**Kick-off memo: driverless transfer vehicle**

Our customers still move boxes and racks between fixed roller conveyors by hand trolley. They want a laser-guided factory vehicle that takes a load from a conveyor on either side, carries it through the hall and hands it over on either side.

**Load and stations.** 250 kg, 600 × 400 mm footprint, long side facing the station. Station rollers' tops are 940 mm above the floor. The first station roller's axis lies 50 mm beyond our widest point. The vehicle parks within 10 mm of its place.

**Travel.** 1 m/s, slopes of 2%, humps and hollows of 10 mm along the vehicle's length. It must brake from full speed in 0.6 m and turn on the spot in a 1,900 mm aisle. Limits: 1,650 mm long, 820 mm wide, 2,150 mm high. The suspended floor allows 700 kg, laden.

**Guidance.** The reflectors are on the walls, from 1,750 to 2,050 mm above the floor.

**Energy.** Eight hours between charges. Chargers stand on either side of the track. Each has two brushes, 14 mm wide, 144 mm between centres, 112 mm above the floor.

**People.** They share the aisles, so ISO 3691-4 applies, including its lying test piece, 200 mm high. If a vehicle dies, two people must be able to push it clear, with up to 500 N on its end.

**Surroundings.** Dry, clean hall.

**Making it.** 25 a year, to order, in batches of four or five. We are a special-machine builder: there is no money for press or moulding tools, and the same few fitters build everything. The price belongs in the middle of the market. Service staff must reach the electrics and the battery without lifting the vehicle.

The designer's answer:

**What the floor limit does to the loads**

I size everything that rolls for the full 700 kg, or 6,870 N. Braking from 1.05 m/s in 0.6 m calls for at least 0.92 m/s²; I take 1.2 to leave room for reaction time. That is 840 N at the floor. The payload sits at 940 mm on a narrow vehicle, so battery, drives and heavy plate must lie low.

**A lane across the middle**

The load crosses from flank to flank, so the deck lies across the vehicle. One cabinet about 400 deep at the front would push the lane 200 behind the drive axle. With the support described below, the driven wheels' share of the payload would then fall from 52% to 31%. Two cabinets, each 200 deep, keep the load over the axle. The body is 1,400 × 650, with bumpers that stand out 40 mm.

**Turning inside 1,900 mm**

A steered wheel at one end and a fixed axle 500 from the middle at the other would sweep a circle of about 2,590. Two driven wheels amidships turn the vehicle about its own centre: twice the diagonal of 740 and 365 is 1,650. Four swivel casters stand 500 ahead of and behind the axle.

**Keeping weight on the driven wheels**

Six rigid wheels would lose traction in a 10 mm hollow. Springs set for an empty 450 kg vehicle would press the drive wheels down with 2,270 N in all, and braking laden would then need a friction of 840 / 2,270 = 0.37.

Instead, a rocker on each side joins the drive wheel and the front caster. Its pin is 160 ahead of the axle. The drive wheels carry 340 / 660 = 52% of a centred weight, empty or laden: 1,770 N each. Braking needs a friction of about 0.24, and a little more in reverse, when weight shifts off these wheels. Two degrees of swing each way cover a hump or hollow of 11 mm, and rubber buffers end the swing.

Each rocker puts 2,600 N on its pin, almost in line with the outer lug. The lug is therefore 10 mm plate, welded along both floor plate and top plate. The 20 mm C45 pin sees 51 N m, or 66 MPa. It runs in bronze bushes.

**From motor to tread**

Rolling at 2%, a 2% slope and 0.3 m/s² ask (137 + 137 + 210) N × 0.1 m / 2 = 24 N m per wheel. A 400 W servo motor gives 1.27 N m; through a 30:1 hub reducer at about 90% that is 34 N m. At 3,000 rpm the 200 mm tyre runs at 1.05 m/s. Braking takes 42 N m. The drives limit each wheel to 60 N m, because I estimate that the rear casters lift at about 75. The reducer is rated for 110 N m and 5 kN radial.

**Crossing the gap to the station**

Six 50 mm rollers at 100 pitch carry the load. The last axis is 250 from the middle, the station's first at 415. The load bridges 165, less than half of its 400 length, so it does not tip into the gap. The end roller stands above the tyre's middle, so a leaving load does not tip the vehicle. Just before a rigid load reaches the station, that roller carries about 66%, or 165 kg; if the station's rollers stand a little lower, it carries all 250. The usual roller with a 1.5 mm wall is rated for 160, so I buy all six with a 3 mm wall, rated for 250.

One 08B chain turns all six rollers. At a rolling friction of 0.05 the load needs 2,450 N × 0.05 × 0.025 m = 3.1 N m; the gearmotor gives 6.5 N m at 75 rpm, or 0.2 m/s. The guide walls are 626 apart, their rollers 614. Ramped acetal pads bring in a load that arrives 10 off.

**Holding the load without trapping a finger**

A hinged flap would open a wedge at its foot as it swings. I use a bar that rises 40 mm out of a trough at each open edge. Raised, it stands 30 above the rollers, with its lower edge still 5 inside the trough. Its ends stay 28 from the guide walls; ISO 13854 asks 25 for a finger. Bar and rods weigh about 24 N, and the self-locking actuator gives 60 N. Two 16 mm rods take the load's blow; a floating joint keeps it off the actuator.

**Seeing people and reflectors**

Two safety scanners at opposite corners look out through a slot round the body. Their beams run at 192, below the 200 mm test piece. Safety-edge bumpers back them up, but at 40 mm deep they can stop the vehicle in time only below about 0.3 m/s. The navigation scanner stands on a tube hoop with its lens at 1,898, in the middle of the reflectors' band. Three screws level it.

**Plate, tube and folded sheet**

At 25 a year without special tools, most made pieces start on the laser or the saw. The chassis is a welded box of 10 mm plate under a 5 mm top plate; tabs and slots locate the plates. The upper frame is 40 × 3 square tube. Covers are 2 mm steel, folded and powder coated; the hatches are aluminium. Backplates, bay panel and battery tray are galvanised sheet, which is enough in a dry hall. Pins, bushes and the wheels' adapter rings are turned; stop bars and carriers are sawn and machined from aluminium flat. Motors, reducers, casters, conveyor rollers, actuators, bumpers, scanners and controls are bought.

**Current in, leads out**

A 48 V, 60 Ah battery lies above the top plate. In each side skirt, copper contacts are sunk 17 mm behind the face. Their windows are 36 wide, so a 14 mm brush has 11 to spare each way. Only the docked side is switched live.

Power switchgear is in the rear cabinet, control in the front one, and two trunks join them along the bay. Motor leads hang in free bends at the rockers. The scanner's leads run down inside the hoop.

**Building and servicing**

The chassis is welded and coated, then takes the rockers, built on the bench. Upper frame, complete deck, hoop and wired backplates follow. The cabinets slide on from the ends, then the end skirts. The battery goes in before the flanks close. Later it slides out on its tray through the left hatch, stopping after 235 until two screws are removed. Chain tension is set from outside the rear deck rail.

**Check against the brief**

Two changes called for below are not yet in the model: it still has scanners and a slot that put the beams at 192, and only one tube behind each upper bumper.

- Payload 250 kg: met on wheels, casters, frame and rollers. An end roller may have to carry it all, and is rated for 250. The tyre below it then takes about 250 kg of 500, a caster 120 of 300; a bearer sees 1,120 N × 0.124 m = 139 N m, or 37 MPa of 235.
- Transfer height: met, 940.
- Speed and slope: met, 1.05 m/s; 24 N m needed, 34 available.
- Braking: 0.46 m worked; to be tested.
- Size: met, 1,480 × 730 × 1,930 within 1,650 × 820 × 2,150. Turning circle: met, 1,650. Starting a turn laden must scrub the casters round; the drives give 300 N m for it. To be tested.
- Hump or hollow: met, 11 mm. The chassis rests on two pins and two rigid rear casters, so a twisted floor shifts weight diagonally; to be tested.
- Floor load: the pieces come to 413 kg, and I allow 7 for cables. 420 + 250 = 670 kg; to be weighed.
- Eight hours: 2,880 Wh, less a fifth in reserve, lasts 8.2 h at 280 W; to be tested. Laden travel without a pause takes about 180 W for the electrics and 144 at the wheels, so 7 h at most. The customer must say how much it travels; a larger battery may be needed.
- Parking error and chargers: met. At 10 off, a brush has 1 mm left and a load 2 at the pads, and the bridge of 175 stays under 200.
- Reflectors: met on a level floor. A 10 mm hump under the drive wheels tilts the beam by about 10 mm per metre, so reflectors beyond some 14 m may drop out for a moment. On a long hump, with the front casters up as well, it tilts by 15 mm per metre, and those beyond some 9 m may drop out; to be tested. Where a 2% slope begins or ends, the limit is some 7 m. Whether the wheel encoders bridge such gaps has to be worked out; if not, reflectors must hang nearer.
- ISO 3691-4: missed on a hump, the rest to be tested. The flanks have an upper bumper only at their ends, and the lower one has a 98 mm gap in the middle, so the scanners matter most there. A 10 mm hump under the drive wheels lifts the front beam by about 12 mm, to 204, so it can pass over the lying test piece for a moment. Before release, both scanners and their slot must come down until the beam stays under 200 on any 10 mm hump, right out to the end of the stopping field, where the tilt lifts it further. I take that end as 0.8 m ahead of the bumper: 0.6 to stop, 0.2 for the scanner's error. With front casters and drive wheels both on a long hump, the beam rises there by 10 × 2,040 / 660 = 31 mm, so it must run below 169. At that height the slot's floor cuts through the charging leads, the scanners' plugs meet the floor plate, and the wheel arches are too narrow for the tyres. These have to be laid out anew together.
- Push of 500 N: to be tested. The tube behind the upper bumper sees 111 MPa, but it backs only the bumper's upper edge, and the sheet below may dent; a second tube must go in as far below the bumper's middle. An outside 24 V supply releases the brakes; how hard the gears drag is to be tested.
- Service access: met for cabinets, servo drives and battery, through locked doors and hatches. Changing a wheel motor in place is to be tested.
- Price: not costed; quotes and shop hours have to be added up before release.

design.py (build123d, millimetres) builds the pieces and their assembly, and ends with product, the parts list, where each made piece names the folder of its shop programs. Part 1 of 5:

FILE: design.py
"""Laser-guided transfer vehicle: two cabinets and a cross conveyor on a differential drive. The front is toward -y."""

import math
from functools import cache

from build123d import *


# ---- Body
WIDTH, LENGTH, HEIGHT = 650, 1400, 1100
HX, HY = WIDTH / 2, LENGTH / 2
SKIN = 2  # sheet of all covers, and their inside bend radius
GAP = 1  # from a seam's middle to each cover
LIP = 14  # folded edges of doors and hatches
RELIEF = 5  # depth of the notch beside a fold
SEAM_Y = 500  # between cabinets and side covers
CABINET_DEPTH = HY - SEAM_Y - GAP
SKIRT_Z, SLOT_Z, SHELL_Z = 35, 185, 223  # skirt from, scan slot from and to
SLOT_DEPTH = 70
ARCH_X, ARCH_Y = 291, 75  # the slot's back wall steps out round each tyre
LINER_TOP = SHELL_Z - 2  # the skirts draw out under the shells
CLEAR = {3: 3.4, 4: 4.5, 5: 5.5, 6: 6.6, 8: 9, 10: 11}  # ISO 273 clearance holes
CLINCH = {3: 4.2, 4: 5.4, 5: 6.4, 6: 8.7}  # holes for self-clinching nuts
RIVET_NUT = {5: (7, 11), 6: (9, 14), 8: (11, 17)}  # hole, length as set
COVER_NUT_HEAD = 1  # the covers bear on these heads, clear of the posts
THREAD_RELIEF = 2.5
LEAD_HOLE = 10  # for a sensor's lead
SHELL_SCREWS = [(-SEAM_Y - 10, z) for z in (382, 478, 670, 850, 1050)]
COVER_SCREW_Y, COVER_SCREW_Z = SEAM_Y - 10, (600, 830, 1060)
SEAM_SCREW, SILL_SCREW_Z = 18, 260  # a pair of screws stands astride each seam, above and below the scan slot
SHELL_FOOT_SCREW = (-SEAM_Y - SEAM_SCREW, SILL_SCREW_Z)
END_SKIRT_SCREW_Y, SIDE_SKIRT_SCREW_Y = (580, SEAM_Y + SEAM_SCREW), (SEAM_Y - SEAM_SCREW, 280)

# ---- Bumpers
BUMPER_H, BUMPER_D = 56, 40
BUMPER_Z = (60, 440)
BUMPER_SCREW_X, BUMPER_SCREW_Y = (-240, 0, 240), 580
BUMPER_LEAD_X, BUMPER_THREAD = -120, 10
STIFFENER, STIFFENER_Z = 20, BUMPER_Z[1] + 25
SIDE_BUMPER_Y, SIDE_BUMPER_L = 274, 450
SIDE_BUMPER_SCREWS = (-150, 150)

# ---- Cabinet face
DOOR_W, DOOR_Z0, DOOR_Z1, DOOR_GAP = 436, 535, 923, 2
DOOR_HINGE_X, DOOR_HINGE_Z = DOOR_W / 2 + DOOR_GAP / 2, (577, 886)
HINGE_LEAF, HINGE_L, HINGE_T, DOOR_SWING = 19, 36, 4, 180
HINGE_HOLES = [(12, -10), (12, 10)]  # from the pin, and along it
SIGN_W, SIGN_H, SIGN_T, SIGN_Z = 396, 176, 4, 768
SIGN_SCREWS = [(u * (SIGN_W / 2 - 8), v * (SIGN_H / 2 - 8)) for u in (-1, 0, 1) for v in (-1, 1)]
PULL_W, PULL_H, PULL_RIM, DOOR_PULL = 108, 48, 6, (-135, 647)
LOCK_D, DOOR_LOCK = 19, (-135, 591)
CAM_L, CAM_W, CAM_T, CAM_SQUARE = 54, 22, 5, 8
CAM_DEPTH = LIP + SKIN + 0.8
JAMB_L, JAMB_LAP = 400, 10
NAME_PLATE_W, NAME_PLATE_H, NAME_PLATE_AT = 96, 62, (-270, 1054)
RANGER_Z, RANGER_SLOT = 343, (50, 15)
RANGER_Y, RANGER_PITCH, RANGER_FOOT = -668, 36, 24
OVAL_W, OVAL_H, OVAL_Z = 208, 64, 358  # the distance sensor is aimed through this opening, which a flush cover shuts
OVAL_STUD_X, OVAL_LAP, OVAL_WINDOW = 70, 10, (90, 40)
NICHE, NICHE_Z0, SHELF_Z, NICHE_Z1 = 66, 605, 680, 870
NICHE_FACE = (NICHE + SKIN) / math.sqrt(2)  # from the corner, along its diagonal
TOWER_D, TOWER_IN = 60, 31
TOWER_BASE, TOWER_TIER, TOWER_CAP = 35, 39, 33
TOWER_SCREWS, TOWER_LEAD = [(22, 5), (5, 22)], (13, 13)
RESET_Z = 639
BUTTON_HOLE = 22.3  # IEC 60947-5-1
CONSOLE_W, CONSOLE_Z, CONSOLE_TILT, CONSOLE_SILL = 434, 941, 30, 946
CONSOLE_L = (HEIGHT - SKIN - CONSOLE_Z) / math.cos(math.radians(CONSOLE_TILT))
SCREEN_W, SCREEN_H, SCREEN_BEZEL, SCREEN_UP = 200, 148, 8, 88  # places on the console are measured up its slope
SCREEN_CUT = (176, 124)
SCREEN_SCREWS = [(u * 94, v * 50) for u in (-1, 1) for v in (-1, 1)]
KEY_AT, START_AT, STOP_AT = (-151, 122), (-151, 56), (151, 92)
COLLAR_D, COLLAR_H = 66, 30
SIDE_STOP, RELEASE_KEY = (610, 1005), (610, 915)  # on the left flank, ahead of the axle
FAN_AT, FAN_SIZE, FAN_T, FAN_PITCH = (-600, 1015), 80, 25, 71.5  # 80 mm fan
FAN_SCREWS = [(u * FAN_PITCH / 2, v * FAN_PITCH / 2) for u in (-1, 1) for v in (-1, 1)]
VENT_SLOT, VENT_PITCH, VENT_SLOTS = (60, 4), 10, 7

# ---- Flanks
HATCH_Z0, HATCH_Z1, HATCH_GAP = 281, 556, 2
HATCH_HINGE_Y, HATCH_HINGE_Z = (-415, 0, 415), HATCH_Z0 - HATCH_GAP / 2
HATCH_PULLS, HATCH_LOCKS = [(-270, 428), (270, 428)], [(-424, 502), (424, 502)]
BUMPER_FROM_PIN = Vector(HATCH_HINGE_Z - BUMPER_Z[0], BUMPER_D - BUMPER_H / 2 - HINGE_T)  # down and out, to the middle of its round
HATCH_SWING = round(180 - math.degrees(math.atan2(BUMPER_FROM_PIN.Y, BUMPER_FROM_PIN.X) + math.asin(BUMPER_H / 2 / BUMPER_FROM_PIN.length)), 1)  # its locks lie on the side bumpers
FOLD_Y, SILL_FOLD_Y = 470, 435  # folds stop short of the posts and their feet
SILL_SCREWS = [(way * y, SILL_SCREW_Z) for way in (-1, 1) for y in (170, SEAM_Y - SEAM_SCREW)]
PORT_Y, PORT_Z, EAR_Y, EAR_Z = 405, 800, 348, 975  # the deck's opening, and its narrower top
LINK_Y, LINK_Z, LINK_W, LINK_H, LINK_PITCH = 442, 920, 36, 112, 130
DOCK_SENSOR_Z, DOCK_SENSOR_D, DOCK_SENSOR_L = 1020, 12, 30
CHARGE_Z, CHARGE_Y, CHARGE_SCREW_Y = 112, 72, 20
CHARGE_WINDOW, CHARGE_MARGIN = (36, 24), 4  # takes a 14 wide brush 10 off its place; insulator between it and the skirt
CHARGE_BLOCK = (250, 40, 15)
CONTACT_SIZE, CONTACT_FROM = (125, 30, 6), 35
CONTACT_SCREW_Y, TERMINAL_Y, LUG_T, LUG_L = (44, 110), 146, 1.5, 18
HOOD_SCREW_X = (-260, 0, 260)

# ---- Chassis
PLATE, TOP_T = 10, 5
FLOOR_Z, FLOOR_EDGE_Y = 130, 235
WEB_Z, TOP_Z = FLOOR_Z + PLATE, 270
BAY_Z = TOP_Z + TOP_T
SILL_LUG, SILL_LUG_L = 2 * (TOP_Z - SILL_SCREW_Z), 18
WEB_X, LUG_X, LUG_R = 135, 245, 35
TAB_L, LUG_TAB_L, TAB_PLAY, FLOOR_TAB, TOP_TAB = 40, 24, 0.25, PLATE - 2, TOP_T - 1  # tabs and slots locate the plates for welding
WEB_TAB_Y, BULKHEAD_TAB_X = (-440, -270, 270, 440), 70
SKIRT_PLAY, SKIRT_LAND_Y, SKIRT_RAMP = 1.5, 592, 25  # an end skirt slides on freely, and springs onto the land with its tips
TOP_INSET = 7
CASTER_X, CASTER_Y, CASTER_D, CASTER_TRAIL, CASTER_PLATE_T = 230, 500, 100, 32, 5
CASTER_HOLES = [(u * 40, v * 30) for u in (-1, 1) for v in (-1, 1)]
GUARD_AT, GUARD_TURN = (260, -650), -45  # safety scanner: its axis is outboard of both walls of the scan slot, the middle of its field on the corner's diagonal
GUARD_SIZE, GUARD_PITCH, GUARD_BASE, GUARD_H, GUARD_BEAM = 60, 44, 50, 92, 72
GUARD_PLUG, GUARD_PLUG_Z = (14, 30, 20), 38  # on its back, in the blind quarter
SCAN_Z = 192  # under the top of the lying test piece of ISO 3691-4, which is 200
GUARD_Z = SCAN_Z - GUARD_BEAM
GUARD_PLAY, GUARD_PLATE_T, GUARD_ARM, GUARD_TAIL, GUARD_ARM_W = 3, 4, 46, 52, 20
GUARD_LEVELS = [(-GUARD_TAIL, 0), (0, -GUARD_ARM), (0, GUARD_ARM)]  # three screws set its height and tilt
GUARD_WINDOW_X, GUARD_WINDOW_Y = 165, -585
STRAP_AT = (-60, -400)
SERVO_X, SERVO_Y = 200, 290
SERVO_SCREWS = [(u * 35, v * 72) for u in (-1, 1) for v in (-1, 1)]
BATTERY_SIZE, BATTERY_X = (320, 680, 185), -100
BATTERY_SCREWS = [(u * 130, v * 290) for u in (-1, 1) for v in (-1, 1)]
RUNNER_X, RUNNER_Y, RUNNER_W, RUNNER_H, RUNNER_STEP, RUNNER_L = -130, 360, 50, 50, 28, 330
RUNNER_SCREWS, RUNNER_FLARE, TRAY_SCREW_UP = (-120, 120), (20, 5), 13
TRAY_END, TRAY_SIDE, TRAY_SKI = 200, 20, 18
TRAY_KEEPER_L, TRAY_KEEPER_T, TRAY_KEEPER_LAP = 280, 4, 17
TRAY_STOP_X, TRAY_STOP_IN = -35, 9  # the tray draws out 235
RUNNER_LAND = RUNNER_Y + RUNNER_W / 4  # middle of the part that stands above the step
CLIP_H = 10  # from a cable clip's foot to its cable
BUMPER_LANE_X, BUMPER_RISE_X, TRUNK_X = 300, 140, (280, 265)
CHARGE_LANE_Z = (SLOT_Z - 30, SLOT_Z - 15)

# ---- Travel drive
# On each side a rocker joins the drive wheel and the front caster, and the chassis rests on its pin and on the rear caster.
# So the drive wheels carry (500 - 160) / (500 + 160) of the weight, about half, whatever the load and the floor.
TRACK, WHEEL_D, WHEEL_W, RIM_D = 500, 200, 50, 170
AXLE_Z = WHEEL_D / 2
ARM_X, ARM_T, ARM_L, ARM_HUB_R, EYE_R = 190, 12, 160, 68, 41
PIVOT = (-ARM_L, AXLE_Z)
SWING = 2  # degrees each way: a crest or hollow of 11 between the casters
RATIO = 30
PILOT_D, CASE_PCD, CASE_SCREWS, CASE_FLANGE = 90, 112, 6, 16
DRUM_D, DRUM_PCD, DRUM_SCREWS, DRUM_FLANGE = 120, 142, 8, 12
RING_AT = TRACK / 2 - WHEEL_W / 2 - ARM_X  # along the axle, from the arm's middle
DRUM_FLANGE_D, RIM_LIP_D, RIM_LIP, CLAMP_T = 156, 178, 3, 5
MOTOR_AT, MOTOR_SIZE, MOTOR_PILOT, MOTOR_PCD, MOTOR_SHAFT = -14, 60, 50, 70, 14  # 60 mm servo flange
MOTOR_L, BRAKE_L, ENCODER_L, MOTOR_FLANGE = 92, 36, 24, 8
PIN_D, PIN_SPIGOT, PIN_THREAD = 20, 14, 18
BUSH_D, BUSH_L, BUSH_FLANGE = 25, 25, 2
BOSS_D, BOSS_L = 40, LUG_X - WEB_X - PLATE - 2 * BUSH_FLANGE - 0.8
BOSS_COLLAR = 50
BEAM_X, BEAM_T, BEAM_TOP = 220, 20, 180
BEAM_WAIST_Y, BEAM_NECK_Y, BEAM_KNEE_Y, BEAM_CREST_Y = -260, -368, -390, (-410, -470)
CASTER_PAD, CASTER_PAD_PLAY, BEAM_WINDOW_Y, BEAM_NOTCH_Z = (100, 96), 6, -365, 192
LUG_FOOT_Y = BEAM_WINDOW_Y + PLATE
BUFFER_D, BUFFER_H, BUFFER_STUD, HORN_W, BEAM_BUFFER_Y = 25, 15, 18, 36, -345
HORN_Y = ARM_HUB_R - HORN_W / 2


def buffer_seat(y, plate_z):
    """Height of the seat for a buffer at y that meets a plate's underside at the end of the swing."""
    angle, reach = math.radians(SWING), abs(y + ARM_L) + BUFFER_D / 2
    return round(AXLE_Z + (plate_z - AXLE_Z - reach * math.sin(angle)) / math.cos(angle) - BUFFER_H, 1)


HORN_Z, BEAM_BUFFER_Z = buffer_seat(HORN_Y, TOP_Z), buffer_seat(BEAM_BUFFER_Y, FLOOR_Z)

# ---- Upper frame
TUBE, TUBE_WALL, TUBE_R = 40, 3, 5
POST_X = HX - SKIN - COVER_NUT_HEAD - TUBE / 2
LIFT_THREAD, LIFT_PLUG_T = 12, 12
POST_Z0, POST_Z1 = BAY_Z + PLATE, HEIGHT - SKIN
BEARER_Z, TIE_Z, HEADER_Z = 700, 955, POST_Z1 - TUBE / 2
FOOT_BOLTS, FOOT_DOWEL, FOOT_DOWEL_HOLE = [(-5, -42), (-5, 42)], (-37, 0), 8.4

# ---- Deck
# The load is a 600 x 400 box or rack (ISO 3394), 600 across the lane; up to 550 fits between the stops.
DECK_Z0, DECK_Z1, DECK_Y, DECK_T, DECK_FLANGE = BEARER_Z + TUBE / 2, 960, 348, 4, 50
DECK_HALF, DECK_BOLT_Y = 288, DECK_Y + 28
PAN_T, PAN_SCREWS = 1.5, [(u * POST_X, v * 270) for u in (-1, 1) for v in (-1, 1)]
ROLLER_D, ROLLER_WALL, ROLLER_L, ROLLER_Z, ROLLER_PITCH, ROLLERS = 50, 3, 620, 915, 100, 6
ROLLER_X = [(k - (ROLLERS - 1) / 2) * ROLLER_PITCH for k in range(ROLLERS)]
HUB_L, HUB_COLLAR, SPINDLE_D, SPINDLE_THREAD = 30, 49, 15, 15
CHAIN_PITCH, CHAIN_ROLLER, CHAIN_INSIDE, CHAIN_PLATE_H, CHAIN_PLATES = 12.7, 8.5, 7.8, 11.8, 3.2  # ISO 606 08B
CHAIN_Y, TEETH, TOOTH_W = DECK_Y - 18, 15, 7.2
TOOTH_SEAT, SEAT_ANGLE, TOOTH_FLANK, FLANK_ANGLE, TOOTH_RELIEF = 4.35, 124, 20, 13, 1.6  # ISO 606 tooth form
PITCH_R = CHAIN_PITCH / 2 / math.sin(math.pi / TEETH)
IDLER_X, IDLER_Z, IDLER_TRAVEL, GEARMOTOR_Z = 63, 825, 16, 783  # for 106 links
IDLER_SPACER_D, SLIDE_W, SLIDE_NOSE, SLIDE_END, SLIDE_H, SLIDE_SCREWS = 18, 54, 13, 60, 28, [(32, -16), (32, 16)]  # from the idler's axis
JACK_X, JACK_UP, JACK_L, JACK_FOOT, JACK_SCREWS = 135, 18, 35, 40, [(26, -16), (26, 16)]
GEARMOTOR_SCREWS = [(u * 33, v * 33) for u in (-1, 1) for v in (-1, 1)]
GEARMOTOR_PILOT = 70  # its sprocket passes through this hole
KEEPER_SIZE, KEEPER_SCREWS = (540, 20, 6), (-200, 0, 200)
CHAIN_GUARD_X, CHAIN_GUARD_Y, CHAIN_GUARD_GAP = 290, CHAIN_Y - 16, 2.5
CHAIN_COVER_OFF, CHAIN_COVER_SCREWS = 40, [(u * 200, z) for u in (-1, 1) for z in (745, 805)]
COMB_SCREWS = [(-200, 840), (0, 865), (200, 840)]
GUIDE_Y, GUIDE_T, GUIDE_TOP = 313, 3, 1180  # 626 between the walls, 614 between their rollers
GUIDE_SCREWS = [(k * 130, -DECK_Y - 16) for k in range(-2, 3)]
TOP_RAIL, TOP_RAIL_L, TOP_RAIL_SCREWS = 30, 524, (-225, -45, 45, 225)
GUIDE_ROLLER_X = [k * 90 for k in range(-2, 3)]
GUIDE_ROLLER_Y, GUIDE_ROLLER_D, GUIDE_ROLLER_L, GUIDE_AXLE_D = GUIDE_Y + 14, 40, 44, 12
GUIDE_AXLE_THREAD = 14
GUIDE_ROLLER_Z = GUIDE_TOP - TOP_RAIL
PAD_X, PAD_Z, PAD_SIZE, PAD_SCREWS = 238, 1052, (60, 150, 5), (-10, 55)
PAD_LEAD_IN, PAD_RAMP = 4, 30  # its rise, and degrees to the lane
# The middle beam sees any load aboard. The outer ones lie just inside the buffers, and are clear only when the stops are free to move.
PHOTOCELL_X, PHOTOCELL_Z, PHOTOCELL_D, PHOTOCELL_L = 278, 985, 12, 28
PHOTOCELLS = [(k * PHOTOCELL_X, PHOTOCELL_Z) for k in (-1, 0, 1)]
# A stop bar's lower edge never leaves the trough between apron and nip guard, and its ends keep a finger's 25 (ISO 13854) from the guides.
STOP_X, STOP_TOP, STOP_T, STOP_H, STOP_L, STOP_STROKE = 304, 970, 25, 50, 570, 40
STOP_Z = STOP_TOP - STOP_H
STOP_GAP, STOP_BUFFER_T, STOP_FORCE = 3.5, 8, 60  # all round in the trough; foam; newtons
STOP_LEAD_IN, STOP_SEAT, STOP_SINK, STOP_SOCKET, STOP_SOCKET_D = 3, 11, 6.5, 30, 16.2
STOP_ROD_Y, STOP_ROD_D, STOP_ROD_L, STOP_ROD_THREAD, STOP_BUSH_D = 230, 16, 130, 14, 20
STOP_BUSH_BORE = STOP_ROD_D + 0.1  # it closes by 0.05 as it is pressed in
CARRIER_W, CARRIER_H, CARRIER_X, CARRIER_Z, CARRIER_PITCH = 40, 50, 300, 850, 26
CARRIER_LOW, CARRIER_TOP = CARRIER_Z - CARRIER_H / 2, CARRIER_Z + CARRIER_H / 2
CHAIN_GUARD_Z = CARRIER_TOP + GAP
ACTUATOR_SIZE, ACTUATOR_NOSE, ACTUATOR_FLANGE, ACTUATOR_LEAD = (30, 76, 100), (20, 25), 6, (245, 790)
ACTUATOR_SCREWS, FLOATING_L = [(0, -47), (0, 47)], 24
APRON_LOW, APRON_TOP, APRON_SCREWS = 750, 925, [(y, CARRIER_Z) for y in (-280, -90, 90, 280)]  # its top is 15 under the rollers' tops

# ---- Mast
MAST, MAST_WALL, MAST_R = 30, 2, 3
MAST_Y = -SEAM_Y - TUBE / 2 - MAST / 2
HOOP_W, HOOP_TOP, HOOP_FOOT, STALK_TOP = 440, 1390, 930, 1635
LEG_X = HOOP_W / 2 - MAST / 2
LEG_ACCESS, LEG_LANE_X = 12, LEG_X + 9.5  # the cables pass beside the legs' screws
STALK_PLUG_T, STALK_LANE_X = 8, -7.5  # the cables pass beside the cheeks' bolts
GUSSET_W, GUSSET_H, GUSSET_T = 92, 75, 3
CHEEK_T, CHEEK_Z0, CHEEK_Z1, CHEEK_W0, CHEEK_W1 = 10, 1565, 1682, 44, 76
CHEEK_BOLT_Z, CHEEK_SCREW_X, CHEEK_HOLE = (1582, 1618), 28, (14, 1660)
HEAD_PLATE_T, LEVEL_PLATE_D, SCANNER_PLATE_D, SCANNER_Z = 8, 130, 186, 1708
LEVEL_PCD, SCANNER_PCD, SHROUD_PCD = 108, 90, 158
SCANNER_D, SCANNER_BODY, SCANNER_CAP, SCANNER_H, SCANNER_HEAD_D = 114, 127, 33, 222, 70
SCANNER_PLUGS = [(-7, 14), (7, 14)]
SHROUD_D, SHROUD_H, SHROUD_T, SHROUD_NOTCH = 142, 160, 1.5, (36, 28)
SHROUD_SLOT, SHROUD_SLOT_Z = (14, 76), 86
RADIO_X, RADIO_SIZE, RADIO_SHELF_T = 123, (130, 84, 26), 3
RADIO_Y = MAST_Y - MAST / 2 + RADIO_SIZE[1] / 2
RADIO_SCREWS, RADIO_LEAD_X = [(-45, 20), (45, 20)], 28
RADIO_PLUG_L, RADIO_PLUG_Z = 12, 19
GLAND_AT, GLAND_D = (176, -540), 12
ANTENNA_X, ANTENNA_H = (104, 144), 104

# ---- Electrics
PANEL_W, PANEL_Z0, PANEL_Z1 = 636, 400, 925
PANEL_SCREWS = [(u * POST_X, z) for u in (-1, 1) for z in (420, 905)]
DEVICE_Z, TERMINAL_Z, DUCT_Z = 850, 660, (580, 750)
DIN_L, DIN_W, DIN_H, DIN_SCREWS = 460, 35, 7.5, (-215, 215)  # EN 60715
DUCT_W, DUCT_H, DUCT_WALL = 50, 70, 2
WAYS, WAY_PITCH = 16, 25
WAY_X = [(k - (WAYS - 1) / 2) * WAY_PITCH for k in range(WAYS)]
TERMINAL_SIZE, DEVICE_H = (50, 62), 90
DEVICES = {  # place along the rail, width, depth
    "Sounder": (-187.5, 36, 60), "Safety controller": (-112.5, 90, 110), "Stop driver": (-37.5, 36, 90), "PLC": (50, 130, 85), "Ethernet switch": (150, 60, 95),
    "Isolator": (-187.5, 45, 70), "Fuse holder": (-137.5, 36, 68), "Converter": (125, 70, 115), "Deck driver": (187.5, 45, 90),
}
CONTACTOR_X, CONTACTOR_SIZE = (-87.5, -37.5, 12.5, 62.5), (45, 85)
EDGE_RELAY_X, EDGE_RELAY_SIZE = WAY_X[-1] + WAY_PITCH, (22.5, 100)  # at both ends of each terminal rail
BAY_PANEL_X, BAY_PANEL_W, BAY_PANEL_TOP, BAY_PANEL_T = 150, 400, 540, 3  # faces the right hatch
BAY_FOOT, BAY_FOOT_END, BAY_FOOT_SCREWS = 40, 130, [(175, y) for y in (-170, -30, 110)]
RESCUE_AT = (105, 510)
COMPUTER_AT, COMPUTER_SIZE = (-98, 420), (170, 120, 55)
COMPUTER_SCREWS = [(u * 93, v * 40) for u in (-1, 1) for v in (-1, 1)]
BOARD_AT, BOARD_SIZE, BOARD_T, SPACER_L = (105, 420), (170, 90), 1.6, 9
BOARD_HOLES = [(u * 80, v * 40) for u in (-1, 0, 1) for v in (-1, 1)]
BOARD_PLUG_X, BOARD_PLUG_Y = 2 * WAY_PITCH, 37  # its four plugs, from the board's middle

# ---- Faces of the vehicle. On the upright ones a place is (across, height above the floor).
FRONT = Plane.XZ.offset(HY)
RIGHT = Plane.YZ.offset(HX)
LEFT = Plane((-HX, 0, 0), x_dir=(0, -1, 0), z_dir=(-1, 0, 0))
PANEL = Plane.XZ.offset(SEAM_Y + TUBE / 2 + SKIN)
BAY_PANEL = Plane.YZ.offset(BAY_PANEL_X)
CONSOLE = Plane((0, SKIN - HY, CONSOLE_Z), x_dir=(1, 0, 0), z_dir=(0, -math.cos(math.radians(CONSOLE_TILT)), math.sin(math.radians(CONSOLE_TILT))))
DIAGONAL = Plane((NICHE_FACE / math.sqrt(2), NICHE_FACE / math.sqrt(2), 0), x_dir=(1, -1, 0), z_dir=(-1, -1, 0))  # of a corner

# ---- Where the large pieces have their origins
SHELL_AT, ROOF_AT, DOOR_AT = (0, -HY, SHELL_Z), (0, -HY, HEIGHT - SKIN), (0, -HY, DOOR_Z0)
SKIRT_AT, LEDGE_AT, SIDE_SKIRT_AT = (0, -HY, SKIRT_Z), (0, -HY, SLOT_Z), (HX, 0, SKIRT_Z)
SILL_AT, HATCH_AT, COVER_AT = (HX, 0, SHELL_Z), (HX, 0, HATCH_Z0), (HX, 0, HATCH_Z1 + HATCH_GAP)
HOOD_AT, FLOOR_AT = (0, -SEAM_Y, HEIGHT), (0, -CASTER_Y, FLOOR_Z)
RAIL_AT, GUIDE_AT = (0, -DECK_Y, DECK_Z0), (0, -GUIDE_Y, DECK_Z1)

ADD, CUT = Mode.ADD, Mode.SUBTRACT


# ---------------------------------------------------------------- features that many pieces use


def seen_from(origin, *planes):
    """The vehicle's planes in the coordinates of a piece that has its origin there."""
    moved = [Plane(p.origin - Vector(origin), x_dir=p.x_dir, z_dir=p.z_dir) for p in planes]
    return moved if len(moved) > 1 else moved[0]


def around(centre, spots):
    return [(centre[0] + u, centre[1] + v) for u, v in spots]


def circle_of(diameter, count, start=0):
    return [(diameter / 2 * math.cos(a := math.radians(start + 360 * k / count)), diameter / 2 * math.sin(a)) for k in range(count)]


def pair(u, v=0):
    return [(-u, v), (u, v)]


def touching(point, centre, r, way):
    """Where a line from the point touches a circle."""
    reach = Vector(point) - Vector(centre)
    return tuple(Vector(centre) + reach.normalized().rotate(Axis.Z, way * math.degrees(math.acos(r / reach.length))) * r)[:2]


def span(u0, u1, v0, v1, r=0, mode=ADD):
    """In a sketch: a rectangle between two corners."""
    boxes([((u0 + u1) / 2, (v0 + v1) / 2)], abs(u1 - u0), abs(v1 - v0), r, mode)


def boxes(spots, w, h, r=0, mode=ADD):
    with Locations(*spots):
        RectangleRounded(w, h, r, mode=mode) if r else Rectangle(w, h, mode=mode)


def dots(spots, d, mode=ADD):
    with Locations(*spots):
        Circle(d / 2, mode=mode)


def slots(spots, length, width, turn=0, mode=ADD):
    with Locations(*spots):
        SlotOverall(length, width, rotation=turn, mode=mode)


def mirrored(*half):
    """In a sketch: an outline that is symmetric about its upright axis."""
    Polygon(*half, *[(-u, v) for u, v in reversed(half)], align=None)


def block(x0, x1, y0, y1, z0, z1, r=0, mode=ADD):
    with BuildSketch(Plane.XY.offset(z0)) as outline:
        span(x0, x1, y0, y1, r)
    extrude(outline.sketch, amount=z1 - z0, dir=(0, 0, 1), mode=mode)


def slab(w, h, z0, z1, r=0, mode=ADD):
    block(-w / 2, w / 2, -h / 2, h / 2, z0, z1, r, mode)


def peg(d, n0, n1, spots=((0, 0),), plane=Plane.XY, mode=ADD):
    with BuildSketch(plane.offset(n0)) as outline:
        dots(spots, d)
    extrude(outline.sketch, amount=n1 - n0, dir=plane.z_dir, mode=mode)


def hole(d, n0, n1, spots=((0, 0),), plane=Plane.XY):
    peg(d, n0, n1, spots, plane, CUT)


def hexagon(flats, z0, z1, mode=ADD):
    with BuildSketch(Plane.XY.offset(z0)) as outline:
        RegularPolygon(flats / 2, 6, major_radius=False)
    extrude(outline.sketch, amount=z1 - z0, dir=(0, 0, 1), mode=mode)


def turned(*profile, at=Plane.XY, angle=360, mode=ADD):
    """Revolves a profile of (diameter, height) about the plane's normal."""
    with BuildSketch(Plane(at.origin, x_dir=at.x_dir, z_dir=-at.y_dir)) as outline:
        Polygon(*[(d / 2, z) for d, z in profile], align=None)
    revolve(outline.sketch, Axis(at.origin, at.z_dir), angle, mode=mode)


def tapped(size, pitch, depth, spots, plane):
    """Blind threads into the plane's face, with the tap drill's room beyond them."""
    core, drilled = size - pitch, depth + 3 * pitch
    for u, v in spots:
        mouth = Plane(plane.from_local_coords((u, v)), x_dir=plane.x_dir, z_dir=plane.z_dir)
        turned((0, 0), (size, 0), (size, -depth), (core, -depth), (core, -drilled), (0, -drilled - 0.3 * core), at=mouth, mode=CUT)


def countersunk(size, z, depth, spots):
    """Seats for ISO 10642 screws, from the face z down through depth."""
    head, shank = 2.24 * size, CLEAR[size]
    for u, v in spots:
        turned((0, 0), (head, 0), (shank, (shank - head) / 2), (shank, -depth), (0, -depth), at=Plane((u, v, z)), mode=CUT)


def bent(plane, line, n0, n1, t=SKIN):
    """A folded strip from n0 to n1: line is the middle of the sheet, and each bend has an inside radius of t."""
    points = [Vector(p) for p in line]
    normals = [Vector(a.Y - b.Y, b.X - a.X).normalized() for a, b in zip(points, points[1:])]
    mitres = [m * (t / 2) for m in (normals[0], *[(a + b) / (1 + a.dot(b)) for a, b in zip(normals, normals[1:])], normals[-1])]
    with BuildSketch(plane.offset(n0)) as section:
        Polygon(*[p + m for p, m in zip(points, mitres)], *[p - m for p, m in zip(points, mitres)][::-1], align=None)
        for point, mitre, before, after in zip(points[1:], mitres[1:], normals, normals[1:]):
            inward = mitre * math.copysign(1, before.cross(after).Z)
            fillet(section.vertices().sort_by_distance(point + inward)[0], t)
            fillet(section.vertices().sort_by_distance(point - inward)[0], 2 * t)
    extrude(section.sketch, amount=n1 - n0, dir=plane.z_dir)


def square_tube(size, wall, r, plane, n0, n1):
    with BuildSketch(plane.offset(n0)) as section:
        RectangleRounded(size, size, r)
        RectangleRounded(size - 2 * wall, size - 2 * wall, r - wall, mode=CUT)
    extrude(section.sketch, amount=n1 - n0, dir=plane.z_dir)


# ---------------------------------------------------------------- chassis


def tab_slots():
    """In a sketch of a level plate: where the tabs of webs and bulkheads enter."""
    boxes([spot for y in WEB_TAB_Y for spot in pair(WEB_X, y)], PLATE + TAB_PLAY, TAB_L + TAB_PLAY, mode=CUT)
    boxes(half_turned(pair(BULKHEAD_TAB_X, SEAM_Y)), TAB_L + TAB_PLAY, PLATE + TAB_PLAY, mode=CUT)


def tabs(places):
    """In a sketch of an upright plate: its tabs into the floor plates and the top plate."""
    for u in places:
        span(u - TAB_L / 2, u + TAB_L / 2, WEB_Z - FLOOR_TAB, TOP_Z + TOP_TAB)


BEAM_WINDOW_X = CASTER_X - CASTER_PAD[0] / 2 - CASTER_PAD_PLAY


def floor_plate(front):
    """The rear casters are screwed to it; the front ones stand in its windows, on their rockers."""
    floor, right, left = seen_from(FLOOR_AT, Plane.XY.offset(FLOOR_Z), RIGHT.offset(-SKIN), LEFT.offset(-SKIN))
    edge_screws = [(y, FLOOR_Z + PLATE / 2) for y in END_SKIRT_SCREW_Y + SIDE_SKIRT_SCREW_Y]
    with BuildPart() as plate:
        with BuildSketch(floor) as outline:
            land, nose, well = HX - SKIN, HX - SKIN - SKIRT_PLAY, GUARD_SIZE / 2 + GUARD_PLAY
            mirrored((nose, SKIN - HY), (nose, -SKIRT_LAND_Y - SKIRT_RAMP), (land, -SKIRT_LAND_Y), (land, -FLOOR_EDGE_Y))
            fillet([corner for row in (0, -1) for corner in outline.vertices().group_by(Axis.Y)[row]], 8)
            with Locations(Location((*GUARD_AT, 0), (0, 0, GUARD_TURN))):  # the safety scanner draws out toward the corner
                span(-well, 4 * well, -well, well, 8, CUT)
                dots(GUARD_LEVELS, 6, CUT)
            fillet(outline.vertices().sort_by_distance((nose, SKIN - HY))[:2], 3)
            tab_slots()
            span(-160, 160, -660, -560, 20, CUT)  # air inlet, and way of the bumpers' leads
            if front:
                boxes(pair(LUG_X, -FLOOR_EDGE_Y), PLATE + TAB_PLAY, 2 * PLATE + TAB_PLAY, mode=CUT)
                for way in (-1, 1):
                    span(way * BEAM_WINDOW_X, way * (2 * CASTER_X - BEAM_WINDOW_X), -CASTER_Y - CASTER_PAD[1] / 2 - CASTER_PAD_PLAY, BEAM_WINDOW_Y, 8, CUT)
                dots([STRAP_AT], 6, CUT)
            else:
                dots([spot for caster in pair(CASTER_X, -CASTER_Y) for spot in around(caster, CASTER_HOLES)], 8, CUT)
        extrude(amount=PLATE)
        tapped(5, 0.8, 12, [(-y, z) for y, z in edge_screws], right)
        tapped(5, 0.8, 12, edge_screws, left)
    return plate.part


def make_front_floor_plate():
    return floor_plate(front=True)


def make_floor_plate():
    return floor_plate(front=False)


def pivot_ear(top):
    """In a sketch of an upright plate: the ear for a rocker's pin, braced against the front floor plate's edge."""
    foot, back = (-FLOOR_EDGE_Y, FLOOR_Z), LUG_R - ARM_L
    dots([PIVOT], 2 * LUG_R)
    Polygon((-FLOOR_EDGE_Y, top), foot, touching(foot, PIVOT, LUG_R, 1), (back, AXLE_Z), (back, top), align=None)


def make_web():
    side, end = seen_from((0, 0, AXLE_Z), Plane.YZ), SEAM_Y - PLATE / 2
    with BuildPart() as web:
        with BuildSketch(side):
            span(-end, end, WEB_Z, TOP_Z)
            tabs(WEB_TAB_Y)
            pivot_ear(WEB_Z)
            dots([PIVOT], PIN_SPIGOT, CUT)
            dots([(0, AXLE_Z)], 2 * MOTOR_SIZE, CUT)
            slots(pair(360, (WEB_Z + TOP_Z) / 2), 160, 60, mode=CUT)
        extrude(amount=PLATE / 2, both=True)
    return web.part


def bulkhead(front):
    """The front one is notched over the rockers."""
    inside, ear = HX - SLOT_DEPTH - 5, LINER_TOP + 6
    with BuildPart() as plate:
        with BuildSketch(seen_from((0, 0, WEB_Z), Plane.XZ)):
            mirrored((inside, WEB_Z), (inside, ear), (HX - TOP_INSET, ear), (HX - TOP_INSET, TOP_Z))
            tabs((-BULKHEAD_TAB_X, BULKHEAD_TAB_X))
            slots([(0, (WEB_Z + TOP_Z) / 2)], 200, 70, mode=CUT)
            if front:
                for way in (-1, 1):
                    span(way * BEAM_WINDOW_X, way * HX, 0, BEAM_NOTCH_Z, 12, CUT)
        extrude(amount=PLATE / 2, both=True)
    return plate.part


def make_front_bulkhead():
    return bulkhead(front=True)


def make_bulkhead():
    return bulkhead(front=False)


def make_pivot_lug():
    """Carries nearly all of a rocker's load: it runs on between floor plate and top plate, and is welded along both; its tabs only locate it."""
    with BuildPart() as lug:
        with BuildSketch(seen_from((0, *PIVOT), Plane.YZ)):
            pivot_ear(TOP_Z)
            span(LUG_FOOT_Y, -FLOOR_EDGE_Y, WEB_Z, TOP_Z)
            boxes([(-ARM_L, TOP_Z)], LUG_TAB_L, 2 * TOP_TAB)
            span(-FLOOR_EDGE_Y - PLATE, -FLOOR_EDGE_Y, FLOOR_Z, WEB_Z)
            dots([PIVOT], PIN_D, CUT)
        extrude(amount=PLATE / 2, both=True)
    return lug.part


def make_sill_lug():
    """Welded under the top plate's edge; a sill or a shell is screwed to its face z = 0."""
    with BuildPart() as lug:
        slab(SILL_LUG, SILL_LUG, -SILL_LUG_L, 0)
        hole(5, -SILL_LUG_L, 0)
    return lug.part


def make_levelling_plate():
    """Hangs under a floor plate, and carries a safety scanner, which looks toward +x; it stays set while the scanner is changed."""
    with BuildPart() as plate:
        with BuildSketch():
            RectangleRounded(GUARD_SIZE, GUARD_SIZE, 8)
            slots([(0, 0)], 2 * GUARD_ARM + GUARD_ARM_W, GUARD_ARM_W, 90)
            slots([(-GUARD_TAIL / 2, 0)], GUARD_TAIL + GUARD_ARM_W, GUARD_ARM_W)
            dots(GUARD_LEVELS, CLEAR[6], CUT)
            dots(pair(GUARD_PITCH / 2), CLEAR[5], CUT)
        extrude(amount=-GUARD_PLATE_T)
    return plate.part


def half_turned(spots):
    """The spots, and their twins at the other end of the vehicle."""
    return [*spots, *[(-x, -y) for x, y in spots]]


FRAME_BOLTS = half_turned([spot for y in (-SEAM_Y, SEAM_Y) for spot in around((POST_X, y), FOOT_BOLTS)])
FRAME_DOWELS = half_turned(around((POST_X, -SEAM_Y), [FOOT_DOWEL]))
SERVO_HOLES = [spot for y in (-SERVO_Y, SERVO_Y) for spot in around((SERVO_X, y), SERVO_SCREWS)]
RUNNER_HOLES = [(RUNNER_X + x, y) for y in (-RUNNER_LAND, RUNNER_LAND) for x in RUNNER_SCREWS]
RANGER_HOLES = half_turned(pair(RANGER_PITCH / 2, RANGER_Y + RANGER_FOOT))


def make_top_plate():
    with BuildPart() as plate:
        with BuildSketch():
            RectangleRounded(WIDTH - 2 * TOP_INSET, LENGTH - 2 * TOP_INSET, 8)
            boxes([(0, -572), (0, 572)], 480, 100, 20, CUT)  # cable ways into the cabinets
            boxes([(0, 0)], 220, 620, 30, CUT)  # cable way to the motors
            dots(FRAME_BOLTS, CLEAR[10], CUT)
            tab_slots()
            boxes(pair(LUG_X, -ARM_L), PLATE + TAB_PLAY, LUG_TAB_L + TAB_PLAY, mode=CUT)
            dots(FRAME_DOWELS, 8, CUT)
            dots(RUNNER_HOLES + RANGER_HOLES + BAY_FOOT_SCREWS, 5, CUT)
            dots(SERVO_HOLES, 4, CUT)
        extrude(amount=TOP_T)
    return plate.part


# ---------------------------------------------------------------- travel drive


def make_swing_arm():
    """The rear half of a rocker, about the axle; its horn carries a buffer."""
    lean = math.asin((ARM_HUB_R - EYE_R) / ARM_L)
    u, v, top = -math.sin(lean), math.cos(lean), HORN_Z - AXLE_Z
    with BuildPart() as arm:
        with BuildSketch(Plane.YZ):
            Circle(ARM_HUB_R)
            dots([(-ARM_L, 0)], 2 * EYE_R)
            Polygon(*[(y + r * u, way * r * v) for y, r, way in ((0, ARM_HUB_R, 1), (-ARM_L, EYE_R, 1), (-ARM_L, EYE_R, -1), (0, ARM_HUB_R, -1))], align=None)
            Polygon((-ARM_HUB_R, 0), (ARM_HUB_R, 0), (ARM_HUB_R, top), (ARM_HUB_R - HORN_W, top), align=None)
            Circle(PILOT_D / 2, mode=CUT)
            dots([(-ARM_L, 0)], BOSS_D + 0.3, CUT)
            dots(circle_of(CASE_PCD, CASE_SCREWS), CLEAR[6], CUT)
        extrude(amount=ARM_T / 2, both=True)
        tapped(6, 1, BUFFER_STUD + 2, [(0, HORN_Y)], Plane.XY.offset(top))
    return arm.part


def make_rocker_beam():
    """The front half of a rocker, about the pin: it runs under the floor plate, and rises over the caster's swivel to its pad."""
    side, seat = seen_from((0, *PIVOT), Plane.YZ, Plane.XY.offset(BEAM_BUFFER_Z))
    low, waist, neck = AXLE_Z - EYE_R, (BEAM_WAIST_Y, BEAM_BUFFER_Z), (BEAM_NECK_Y, BEAM_BUFFER_Z)
    heel, toe = CASTER_PAD[1] / 2 - CASTER_Y, PLATE - CASTER_PAD[1] / 2 - CASTER_Y
    with BuildPart() as beam:
        with BuildSketch(side) as outline:
            Polygon((-ARM_L, low), touching(waist, PIVOT, EYE_R, -1), waist, neck, *[(y, BEAM_TOP) for y in BEAM_CREST_Y],
                    (toe, WEB_Z + BEAM_T), (toe, WEB_Z), (heel, WEB_Z), (heel, FLOOR_Z - CASTER_PLATE_T), (BEAM_KNEE_Y, low), align=None)
            fillet([outline.vertices().sort_by_distance(corner)[0] for corner in (neck, (BEAM_CREST_Y[0], BEAM_TOP), (BEAM_KNEE_Y, low))], 15)
            dots([PIVOT], 2 * EYE_R)
            boxes([(-CASTER_Y, WEB_Z)], TAB_L, 2 * FLOOR_TAB)
            dots([PIVOT], BOSS_D + 0.3, CUT)
        extrude(amount=BEAM_T / 2, both=True)
        tapped(6, 1, BUFFER_STUD + 2, [(0, BEAM_BUFFER_Y)], seat)
    return beam.part


BOSS_SHOULDERS = (ARM_T / 2, BEAM_X - BEAM_T / 2 - ARM_X)


def make_pivot_boss():
    """Arm and beam are welded on against the two sides of its collar."""
    with BuildPart() as boss:
        peg(BOSS_D, -BOSS_L / 2, BOSS_L / 2)
        peg(BOSS_COLLAR, *BOSS_SHOULDERS)
        hole(BUSH_D, -BOSS_L / 2, BOSS_L / 2)
        rims = boss.edges().filter_by(GeomType.CIRCLE).group_by(Axis.Z)
        chamfer(rims[0] + rims[-1], 0.5)
    return boss.part


def make_caster_pad():
    """About the swivel; the beam's tab stands in its slot."""
    with BuildPart() as pad:
        with BuildSketch():
            RectangleRounded(*CASTER_PAD, 8)
            dots(CASTER_HOLES, 8, CUT)
            boxes([(BEAM_X - CASTER_X, 0)], BEAM_T + TAB_PLAY, TAB_L + TAB_PLAY, mode=CUT)
        extrude(amount=PLATE)
    return pad.part


def flanged_bush(bore, seat, length, flange):
    """Pressed in toward -z, up to its flange."""
    tight = seat + 0.06
    with BuildPart() as bush:
        turned((bore + 1, BUSH_FLANGE), (flange - 2, BUSH_FLANGE), (flange, BUSH_FLANGE - 1), (flange, 0), (tight, 0), (tight, 0.5 - length), (tight - 1, -length), (bore, -length), (bore, BUSH_FLANGE - 0.5))
    return bush.part


def make_pivot_bush():
    return flanged_bush(PIN_D, BUSH_D, BUSH_L, 34)


def make_pivot_pin():
    """z = 0 is the shoulder on the web; the cross hole takes a bar while the nut is tightened."""
    body, spigot, end, neck = PIN_D - 0.1, PIN_SPIGOT - 0.03, LUG_X - WEB_X + 12, 0.5 - PLATE
    with BuildPart() as pin:
        turned((0, end), (body - 2, end), (body, end - 1), (body, 1), (body - 2, 0), (spigot, 0), (spigot, neck + 0.5), (spigot - 1, neck), (12, neck), (12, 1 + neck - PIN_THREAD), (10, neck - PIN_THREAD), (0, neck - PIN_THREAD))
        hole(5, -PIN_D, PIN_D, [(0, end - 6)], Plane.XZ)
    return pin.part


def make_adapter_ring():
    """The tyre is pressed on up to the lip; its band stands 0.3 proud, so that the clamp ring squeezes it."""
    seat, recess, face = RIM_D + 0.08, DRUM_FLANGE_D + 2, WHEEL_W - 0.3
    with BuildPart() as ring:
        turned((DRUM_D + 2, 0), (recess, 0), (recess, -RIM_LIP), (RIM_LIP_D, -RIM_LIP), (RIM_LIP_D, 0), (seat, 0), (seat, face - 1), (seat - 2, face), (DRUM_D + 2, face), (DRUM_D, face - 1), (DRUM_D, 1))
        hole(CLEAR[6], 0, WHEEL_W, circle_of(DRUM_PCD, DRUM_SCREWS))
    return ring.part


def make_clamp_ring():
    with BuildPart() as ring:
        peg(RIM_LIP_D, 0, CLAMP_T)
        hole(DRUM_D + 1, 0, CLAMP_T)
        hole(CLEAR[6], 0, CLAMP_T, circle_of(DRUM_PCD, DRUM_SCREWS))
    return ring.part


# ---------------------------------------------------------------- battery bay and charging


def make_battery_runner():
    """The tray slides on the step, which lies toward +y; the wall beside it flares at the mouth."""
    half, land, (run, flare) = RUNNER_L / 2, RUNNER_Y - RUNNER_LAND, RUNNER_FLARE
    with BuildPart() as runner:
        slab(RUNNER_L, RUNNER_W, 0, RUNNER_H)
        with BuildSketch(Plane.XY.offset(RUNNER_STEP)):
            mirrored((half - run, 0), (half, -flare), (half, RUNNER_W / 2))
        extrude(amount=RUNNER_H, mode=CUT)
        hole(CLEAR[5], 0, RUNNER_H, [(x, land) for x in RUNNER_SCREWS])
        for way in (-1, 1):
            tapped(6, 1, 16, [(0, RUNNER_STEP + TRAY_SCREW_UP)], Plane((way * half, land, 0), x_dir=(0, way, 0), z_dir=(way, 0, 0)))
    return runner.part


def make_tray_keeper():
    """Lies on a runner and holds the tray's side down; it carries the screw that stops the tray, which comes out when a trolley takes the battery."""
    with BuildPart() as keeper:
        block(-TRAY_KEEPER_L / 2, TRAY_KEEPER_L / 2, -RUNNER_W / 2, TRAY_KEEPER_LAP, 0, TRAY_KEEPER_T, 4)
        hole(CLEAR[5], 0, TRAY_KEEPER_T, [(x, RUNNER_Y - RUNNER_LAND) for x in RUNNER_SCREWS])
        hole(6, 0, TRAY_KEEPER_T, pair(TRAY_STOP_X, TRAY_STOP_IN))
    return keeper.part


def make_battery_tray():
    """z = 0 lies on the runners; the apron at -x is its handle, with two ears that are screwed to their ends. The ski at +x leads it in, and meets the stop screws."""
    half, wide, mid = RUNNER_L / 2, RUNNER_Y - 0.5, SKIN / 2
    with BuildPart() as tray:
        bent(Plane.YZ, [(mid - wide, TRAY_SIDE), (mid - wide, mid), (wide - mid, mid), (wide - mid, TRAY_SIDE)], RELIEF - half, TRAY_END - RELIEF)
        bent(Plane.XZ, [(0, mid), (TRAY_END, mid), (TRAY_END + TRAY_SKI, mid + TRAY_SKI)], RELIEF - RUNNER_Y, RUNNER_Y - RELIEF)
        bent(Plane.XZ, [(-half - mid, 30), (-half - mid, mid), (0, mid)], RUNNER_W / 2 - RUNNER_Y, RUNNER_Y - RUNNER_W / 2)
        with BuildSketch(Plane.YZ.offset(-half)):
            span(-RUNNER_LAND - 10, RUNNER_LAND + 10, RELIEF, 30, 3)
            span(-100, 100, RELIEF, 75, 10)
            slots([(0, 46)], 130, 28, mode=CUT)
            dots(pair(RUNNER_LAND, TRAY_SCREW_UP), CLEAR[6], CUT)
        extrude(amount=-SKIN)
        hole(CLEAR[6], 0, SKIN, around((BATTERY_X - RUNNER_X, 0), BATTERY_SCREWS))
    return tray.part


def make_charge_block():
    """The contacts lie behind its windows, sunk out of reach of whatever brushes the skirt."""
    length, height, thick = CHARGE_BLOCK
    with BuildPart() as insulator:
        slab(length, height, -thick, 0)
        with BuildSketch():
            boxes(pair(CHARGE_Y), *CHARGE_WINDOW, 6)
        extrude(amount=-thick, mode=CUT)
        hole(5, -thick, 0, pair(CHARGE_SCREW_Y))
        tapped(4, 0.7, 9, [spot for y in CONTACT_SCREW_Y for spot in pair(y)], Plane((0, 0, -thick), x_dir=(1, 0, 0), z_dir=(0, 0, -1)))
    return insulator.part


def make_charge_contact():
    """A copper bar; its tail, past the block and the wheel, takes the cable's lug, metal on metal."""
    length, height, thick = CONTACT_SIZE
    with BuildPart() as contact:
        block(CONTACT_FROM, CONTACT_FROM + length, -height / 2, height / 2, -thick, 0)
        hole(CLEAR[4], -thick, 0, [(y, 0) for y in CONTACT_SCREW_Y])
        hole(CLEAR[6], -thick, 0, [(TERMINAL_Y, 0)])
    return contact.part


def make_ranger_bracket():
    mid, height = SKIN / 2, RANGER_Z - BAY_Z
    with BuildPart() as bracket:
        bent(Plane.YZ, [(mid, height + 12), (mid, mid), (RANGER_FOOT + 10, mid)], -30, 30)
        hole(CLEAR[5], 0, SKIN, pair(RANGER_PITCH / 2, RANGER_FOOT))
        hole(CLEAR[4], -SKIN, 0, pair(RANGER_PITCH / 2, height), Plane.XZ)
        hole(LEAD_HOLE, -SKIN, 0, [(0, height)], Plane.XZ)
    return bracket.part

# ---------------------------------------------------------------- upper frame


def make_post_foot():
    with BuildPart() as foot:
        with BuildSketch():
            span(-50, TUBE / 2, -60, 60, 4)
            dots(FOOT_BOLTS, CLEAR[10], CUT)
            dots([FOOT_DOWEL], FOOT_DOWEL_HOLE, CUT)
            Circle(6, mode=CUT)  # vents the post
        extrude(amount=PLATE)
    return foot.part


def frame_post(hand):
    """The flank is toward +x; the cabinet toward -y (hand 1) or +y (hand -1)."""
    flank, end = seen_from((0, 0, POST_Z0), Plane.YZ, Plane.XZ)
    outer, inner = TUBE / 2, TUBE / 2 - TUBE_WALL
    with BuildPart() as post:
        square_tube(TUBE, TUBE_WALL, TUBE_R, Plane.XY, 0, POST_Z1 - POST_Z0)
        hole(RIVET_NUT[5][0], inner, outer, [(hand * (SEAM_Y + y), z) for y, z in SHELL_SCREWS], flank)
        hole(RIVET_NUT[5][0], inner, outer, [(hand * (SEAM_Y - COVER_SCREW_Y), z) for z in COVER_SCREW_Z], flank)
        hole(RIVET_NUT[5][0], hand * inner, hand * outer, [(0, z) for x, z in PANEL_SCREWS if x > 0], end)
    return post.part


def make_right_hand_post():
    return frame_post(1)


def make_left_hand_post():
    return frame_post(-1)


def make_lifting_plug():
    """Welded into the top of a post; with the hoods off, it takes an M12 eye bolt (DIN 580)."""
    side = TUBE - 2 * TUBE_WALL - 0.2
    with BuildPart() as plug:
        slab(side, side, -LIFT_PLUG_T, 0, TUBE_R - TUBE_WALL)
        hole(LIFT_THREAD, -LIFT_PLUG_T, 0)
    return plug.part


def make_bearer():
    with BuildPart() as bearer:
        square_tube(TUBE, TUBE_WALL, TUBE_R, Plane.XZ, TUBE / 2 - SEAM_Y, SEAM_Y - TUBE / 2)
        hole(RIVET_NUT[8][0], 0, TUBE / 2, [(0, -DECK_BOLT_Y), (0, DECK_BOLT_Y)])
        hole(RIVET_NUT[5][0], 0, TUBE / 2, [(0, y) for x, y in PAN_SCREWS if x > 0])
    return bearer.part


def make_cross_rail():
    """All six are alike: holes for the hoop's rivet nuts toward -y, for the hood's on top."""
    outer, inner = TUBE / 2, TUBE / 2 - TUBE_WALL
    with BuildPart() as rail:
        square_tube(TUBE, TUBE_WALL, TUBE_R, Plane.YZ, outer - POST_X, POST_X - outer)
        hole(RIVET_NUT[6][0], inner, outer, pair(LEG_X), Plane.XZ)
        hole(RIVET_NUT[5][0], inner, outer, [(x, 0) for x in HOOD_SCREW_X])
    return rail.part


# ---------------------------------------------------------------- cabinets


def wrap(floor, z0, z1):
    """Sheet that runs across the front and back along both flanks."""
    x, y, end_y = HX - SKIN / 2, SKIN / 2 - HY, -SEAM_Y - GAP
    bent(floor, [(-x, end_y), (-x, y), (x, y), (x, end_y)], z0, z1)


def bumper_holes(front, right, left, z):
    hole(CLEAR[5], -SKIN, 0, [(x, z) for x in BUMPER_SCREW_X], front)
    hole(LEAD_HOLE, -SKIN, 0, [(BUMPER_LEAD_X, z)], front)
    hole(CLEAR[5], -SKIN, 0, [(-BUMPER_SCREW_Y, z)], right)
    hole(CLEAR[5], -SKIN, 0, [(BUMPER_SCREW_Y, z)], left)


def door_hinge_holes(way):
    return [(DOOR_HINGE_X + way * u, z + v) for z in DOOR_HINGE_Z for u, v in HINGE_HOLES]


def hatch_hinge_holes(way):
    return [(y + v, HATCH_HINGE_Z + way * u) for y in HATCH_HINGE_Y for u, v in HINGE_HOLES]


SHELL_HOLES = [SHELL_FOOT_SCREW, *SHELL_SCREWS]


def cabinet_shell(console):
    floor, front, right, left = seen_from(SHELL_AT, Plane.XY, FRONT, RIGHT, LEFT)
    with BuildPart() as shell:
        wrap(floor, SHELL_Z, HEIGHT)
        with BuildSketch(floor.offset(NICHE_Z0)):
            boxes(pair(HX, -HY), 2 * NICHE, 2 * NICHE)
        extrude(amount=NICHE_Z1 - NICHE_Z0, mode=CUT)
        with BuildSketch(front):
            span(-DOOR_W / 2 - DOOR_GAP, DOOR_W / 2 + DOOR_GAP, DOOR_Z0 - DOOR_GAP, DOOR_Z1 + DOOR_GAP, 2)
            slots([(0, OVAL_Z)], OVAL_W, OVAL_H)
            dots(door_hinge_holes(1), CLINCH[4])
            if console:
                span(-CONSOLE_W / 2, CONSOLE_W / 2, CONSOLE_SILL, HEIGHT + 30, 15)
        extrude(amount=-SKIN, mode=CUT)
        with BuildSketch(right):
            dots(SHELL_HOLES, CLEAR[5])
            dots(around(FAN_AT, FAN_SCREWS), CLEAR[4])
            slots(around(FAN_AT, [(0, (k - (VENT_SLOTS - 1) / 2) * VENT_PITCH) for k in range(VENT_SLOTS)]), *VENT_SLOT)
        extrude(amount=-SKIN, mode=CUT)
        with BuildSketch(left):
            dots([(-y, z) for y, z in SHELL_HOLES], CLEAR[5])
            dots([SIDE_STOP], COLLAR_D + 2)
            dots([RELEASE_KEY], BUTTON_HOLE)
        extrude(amount=-SKIN, mode=CUT)
        bumper_holes(front, right, left, BUMPER_Z[1])
    return shell.part


def make_front_shell():
    return cabinet_shell(console=True)


def make_rear_shell():
    return cabinet_shell(console=False)  # its face repeats the front


def make_sensor_cover():
    """Lies flush in the shell's oval, held by two studs; z = 0 is its face."""
    with BuildPart() as cover:
        with BuildSketch():
            SlotOverall(OVAL_W - 2 * GAP, OVAL_H - 2 * GAP)
            slots([(0, RANGER_Z - OVAL_Z)], *RANGER_SLOT, mode=CUT)
            dots(pair(OVAL_STUD_X), 4, CUT)
        extrude(amount=-SKIN)
    return cover.part


def make_sensor_frame():
    """Welded behind the oval, as the cover's seat"""
    with BuildPart() as frame:
        with BuildSketch():
            SlotOverall(OVAL_W + 2 * OVAL_LAP, OVAL_H + 2 * OVAL_LAP)
            boxes([(0, RANGER_Z - OVAL_Z + OVAL_LAP / 2)], *OVAL_WINDOW, 4, CUT)
            dots(pair(OVAL_STUD_X), CLEAR[4], CUT)
        extrude(amount=-SKIN)
    return frame.part


def make_shell_stiffener():
    """Backs the upper bumper"""
    with BuildPart() as tube:
        square_tube(STIFFENER, SKIN, 3, Plane.YZ, 2 * SKIN - HX, HX - 2 * SKIN)
    return tube.part


def cabinet_roof(console):
    back = -SEAM_Y - TUBE / 2
    with BuildPart() as roof:
        with BuildSketch(seen_from(ROOF_AT, Plane.XY.offset(HEIGHT - SKIN))):
            span(SKIN - HX, HX - SKIN, SKIN - HY, back, SKIN)
            if console:
                span(-CONSOLE_W / 2, CONSOLE_W / 2, -HY, CONSOLE.from_local_coords((0, CONSOLE_L)).Y - 3, mode=CUT)
                boxes(pair(LEG_X, MAST_Y), MAST + 2, MAST + 2, mode=CUT)
                dots([GLAND_AT], GLAND_D + 0.3, CUT)
        extrude(amount=SKIN)
    return roof.part


def make_front_roof():
    return cabinet_roof(console=True)


def make_rear_roof():
    return cabinet_roof(console=False)


def make_console():
    """y runs up the slope; the cheeks are cut to meet the cabinet's face and roof."""
    tilt, x = math.radians(CONSOLE_TILT), CONSOLE_W / 2 + SKIN / 2
    low, high = SKIN / math.tan(tilt), CONSOLE_L - SKIN * math.tan(tilt)
    peak = (CONSOLE_L * math.cos(tilt) ** 2, CONSOLE_L * math.cos(tilt) * math.sin(tilt))
    with BuildPart() as console:
        bent(Plane.XZ, [(-x, peak[1]), (-x, -SKIN / 2), (x, -SKIN / 2), (x, peak[1])], -high, -low)
        with BuildSketch(Plane.YZ):
            Polygon((low, -SKIN), (high, -SKIN), (high, SKIN), peak, (low, SKIN), align=None)
        extrude(amount=CONSOLE_W, both=True, mode=Mode.INTERSECT)
        with BuildSketch():
            boxes([(0, SCREEN_UP)], SCREEN_CUT[0] + 1, SCREEN_CUT[1] + 1, 2)
            dots(around((0, SCREEN_UP), SCREEN_SCREWS), CLEAR[3])
            dots([KEY_AT, START_AT, STOP_AT], BUTTON_HOLE)
        extrude(amount=-SKIN, mode=CUT)
    return console.part


def make_niche_wall():
    """About the cabinet's corner, at the height of the shelf; its roof is folded forward."""
    mid, top = NICHE + SKIN / 2, NICHE_Z1 - SHELF_Z
    with BuildPart() as wall:
        bent(Plane.XY, [(SKIN, mid), (mid, mid), (mid, SKIN)], 0, top - 3)
        bent(Plane.YZ, [(mid, 0), (mid, top + SKIN / 2), (SKIN, top + SKIN / 2)], SKIN, NICHE - 3)
        block(0, 2 * SKIN, 0, 2 * SKIN, top, top + SKIN, mode=CUT)
    return wall.part


def make_niche_shelf():
    back = NICHE + SKIN
    with BuildPart() as shelf:
        with BuildSketch():
            Polygon((NICHE, SKIN), (back, SKIN), (back, back), (SKIN, back), (SKIN, NICHE), align=None)
            dots([(TOWER_IN, TOWER_IN)], TOWER_D - 2)
            dots(around((TOWER_IN, TOWER_IN), TOWER_SCREWS), CLEAR[4], CUT)
            dots(around((TOWER_IN, TOWER_IN), [TOWER_LEAD]), LEAD_HOLE, CUT)
        extrude(amount=-SKIN)
    return shelf.part


def make_niche_face():
    """The slanted face under a tower, with its pointed sill. y is up, z is out of the corner."""
    tip = NICHE_FACE - SKIN * math.sqrt(2)
    half = tip - SKIN
    with BuildPart() as face:
        bent(Plane.YZ, [(SHELF_Z - SKIN - NICHE_Z0, -SKIN / 2), (-SKIN / 2, -SKIN / 2), (-SKIN / 2, tip - SKIN)], -half, half)
        with BuildSketch(Plane.XZ):
            mirrored((half, -SKIN), (half, SKIN), (SKIN, tip - SKIN))
        extrude(amount=SHELF_Z - NICHE_Z0, both=True, mode=Mode.INTERSECT)
        block(-tip, tip, RELIEF, SHELF_Z - SKIN - NICHE_Z0, -SKIN, 0)
        hole(BUTTON_HOLE, -SKIN, 0, [(0, RESET_Z - NICHE_Z0)])
    return face.part


def make_stop_bracket():
    """Holds a flank's stop button sunk behind the shell"""
    x, depth = COLLAR_D / 2 + 9, COLLAR_H - SKIN
    with BuildPart() as bracket:
        bent(Plane.XZ, [(-x, depth), (-x, -SKIN / 2), (x, -SKIN / 2), (x, depth)], -30, 30)
        hole(BUTTON_HOLE, -SKIN, 0)
    return bracket.part


def make_door_jamb():
    """The door shuts on its front, the lock's cam turns behind it"""
    y = LIP + SKIN / 2
    with BuildPart() as jamb:
        bent(Plane.YZ, [(SKIN, -SKIN / 2), (y, -SKIN / 2), (y, DOOR_GAP + JAMB_LAP)], -JAMB_L / 2, JAMB_L / 2)
    return jamb.part


def pull_openings(spots):
    boxes(spots, PULL_W - 2 * PULL_RIM + 0.4, PULL_H - 2 * PULL_RIM + 0.4)
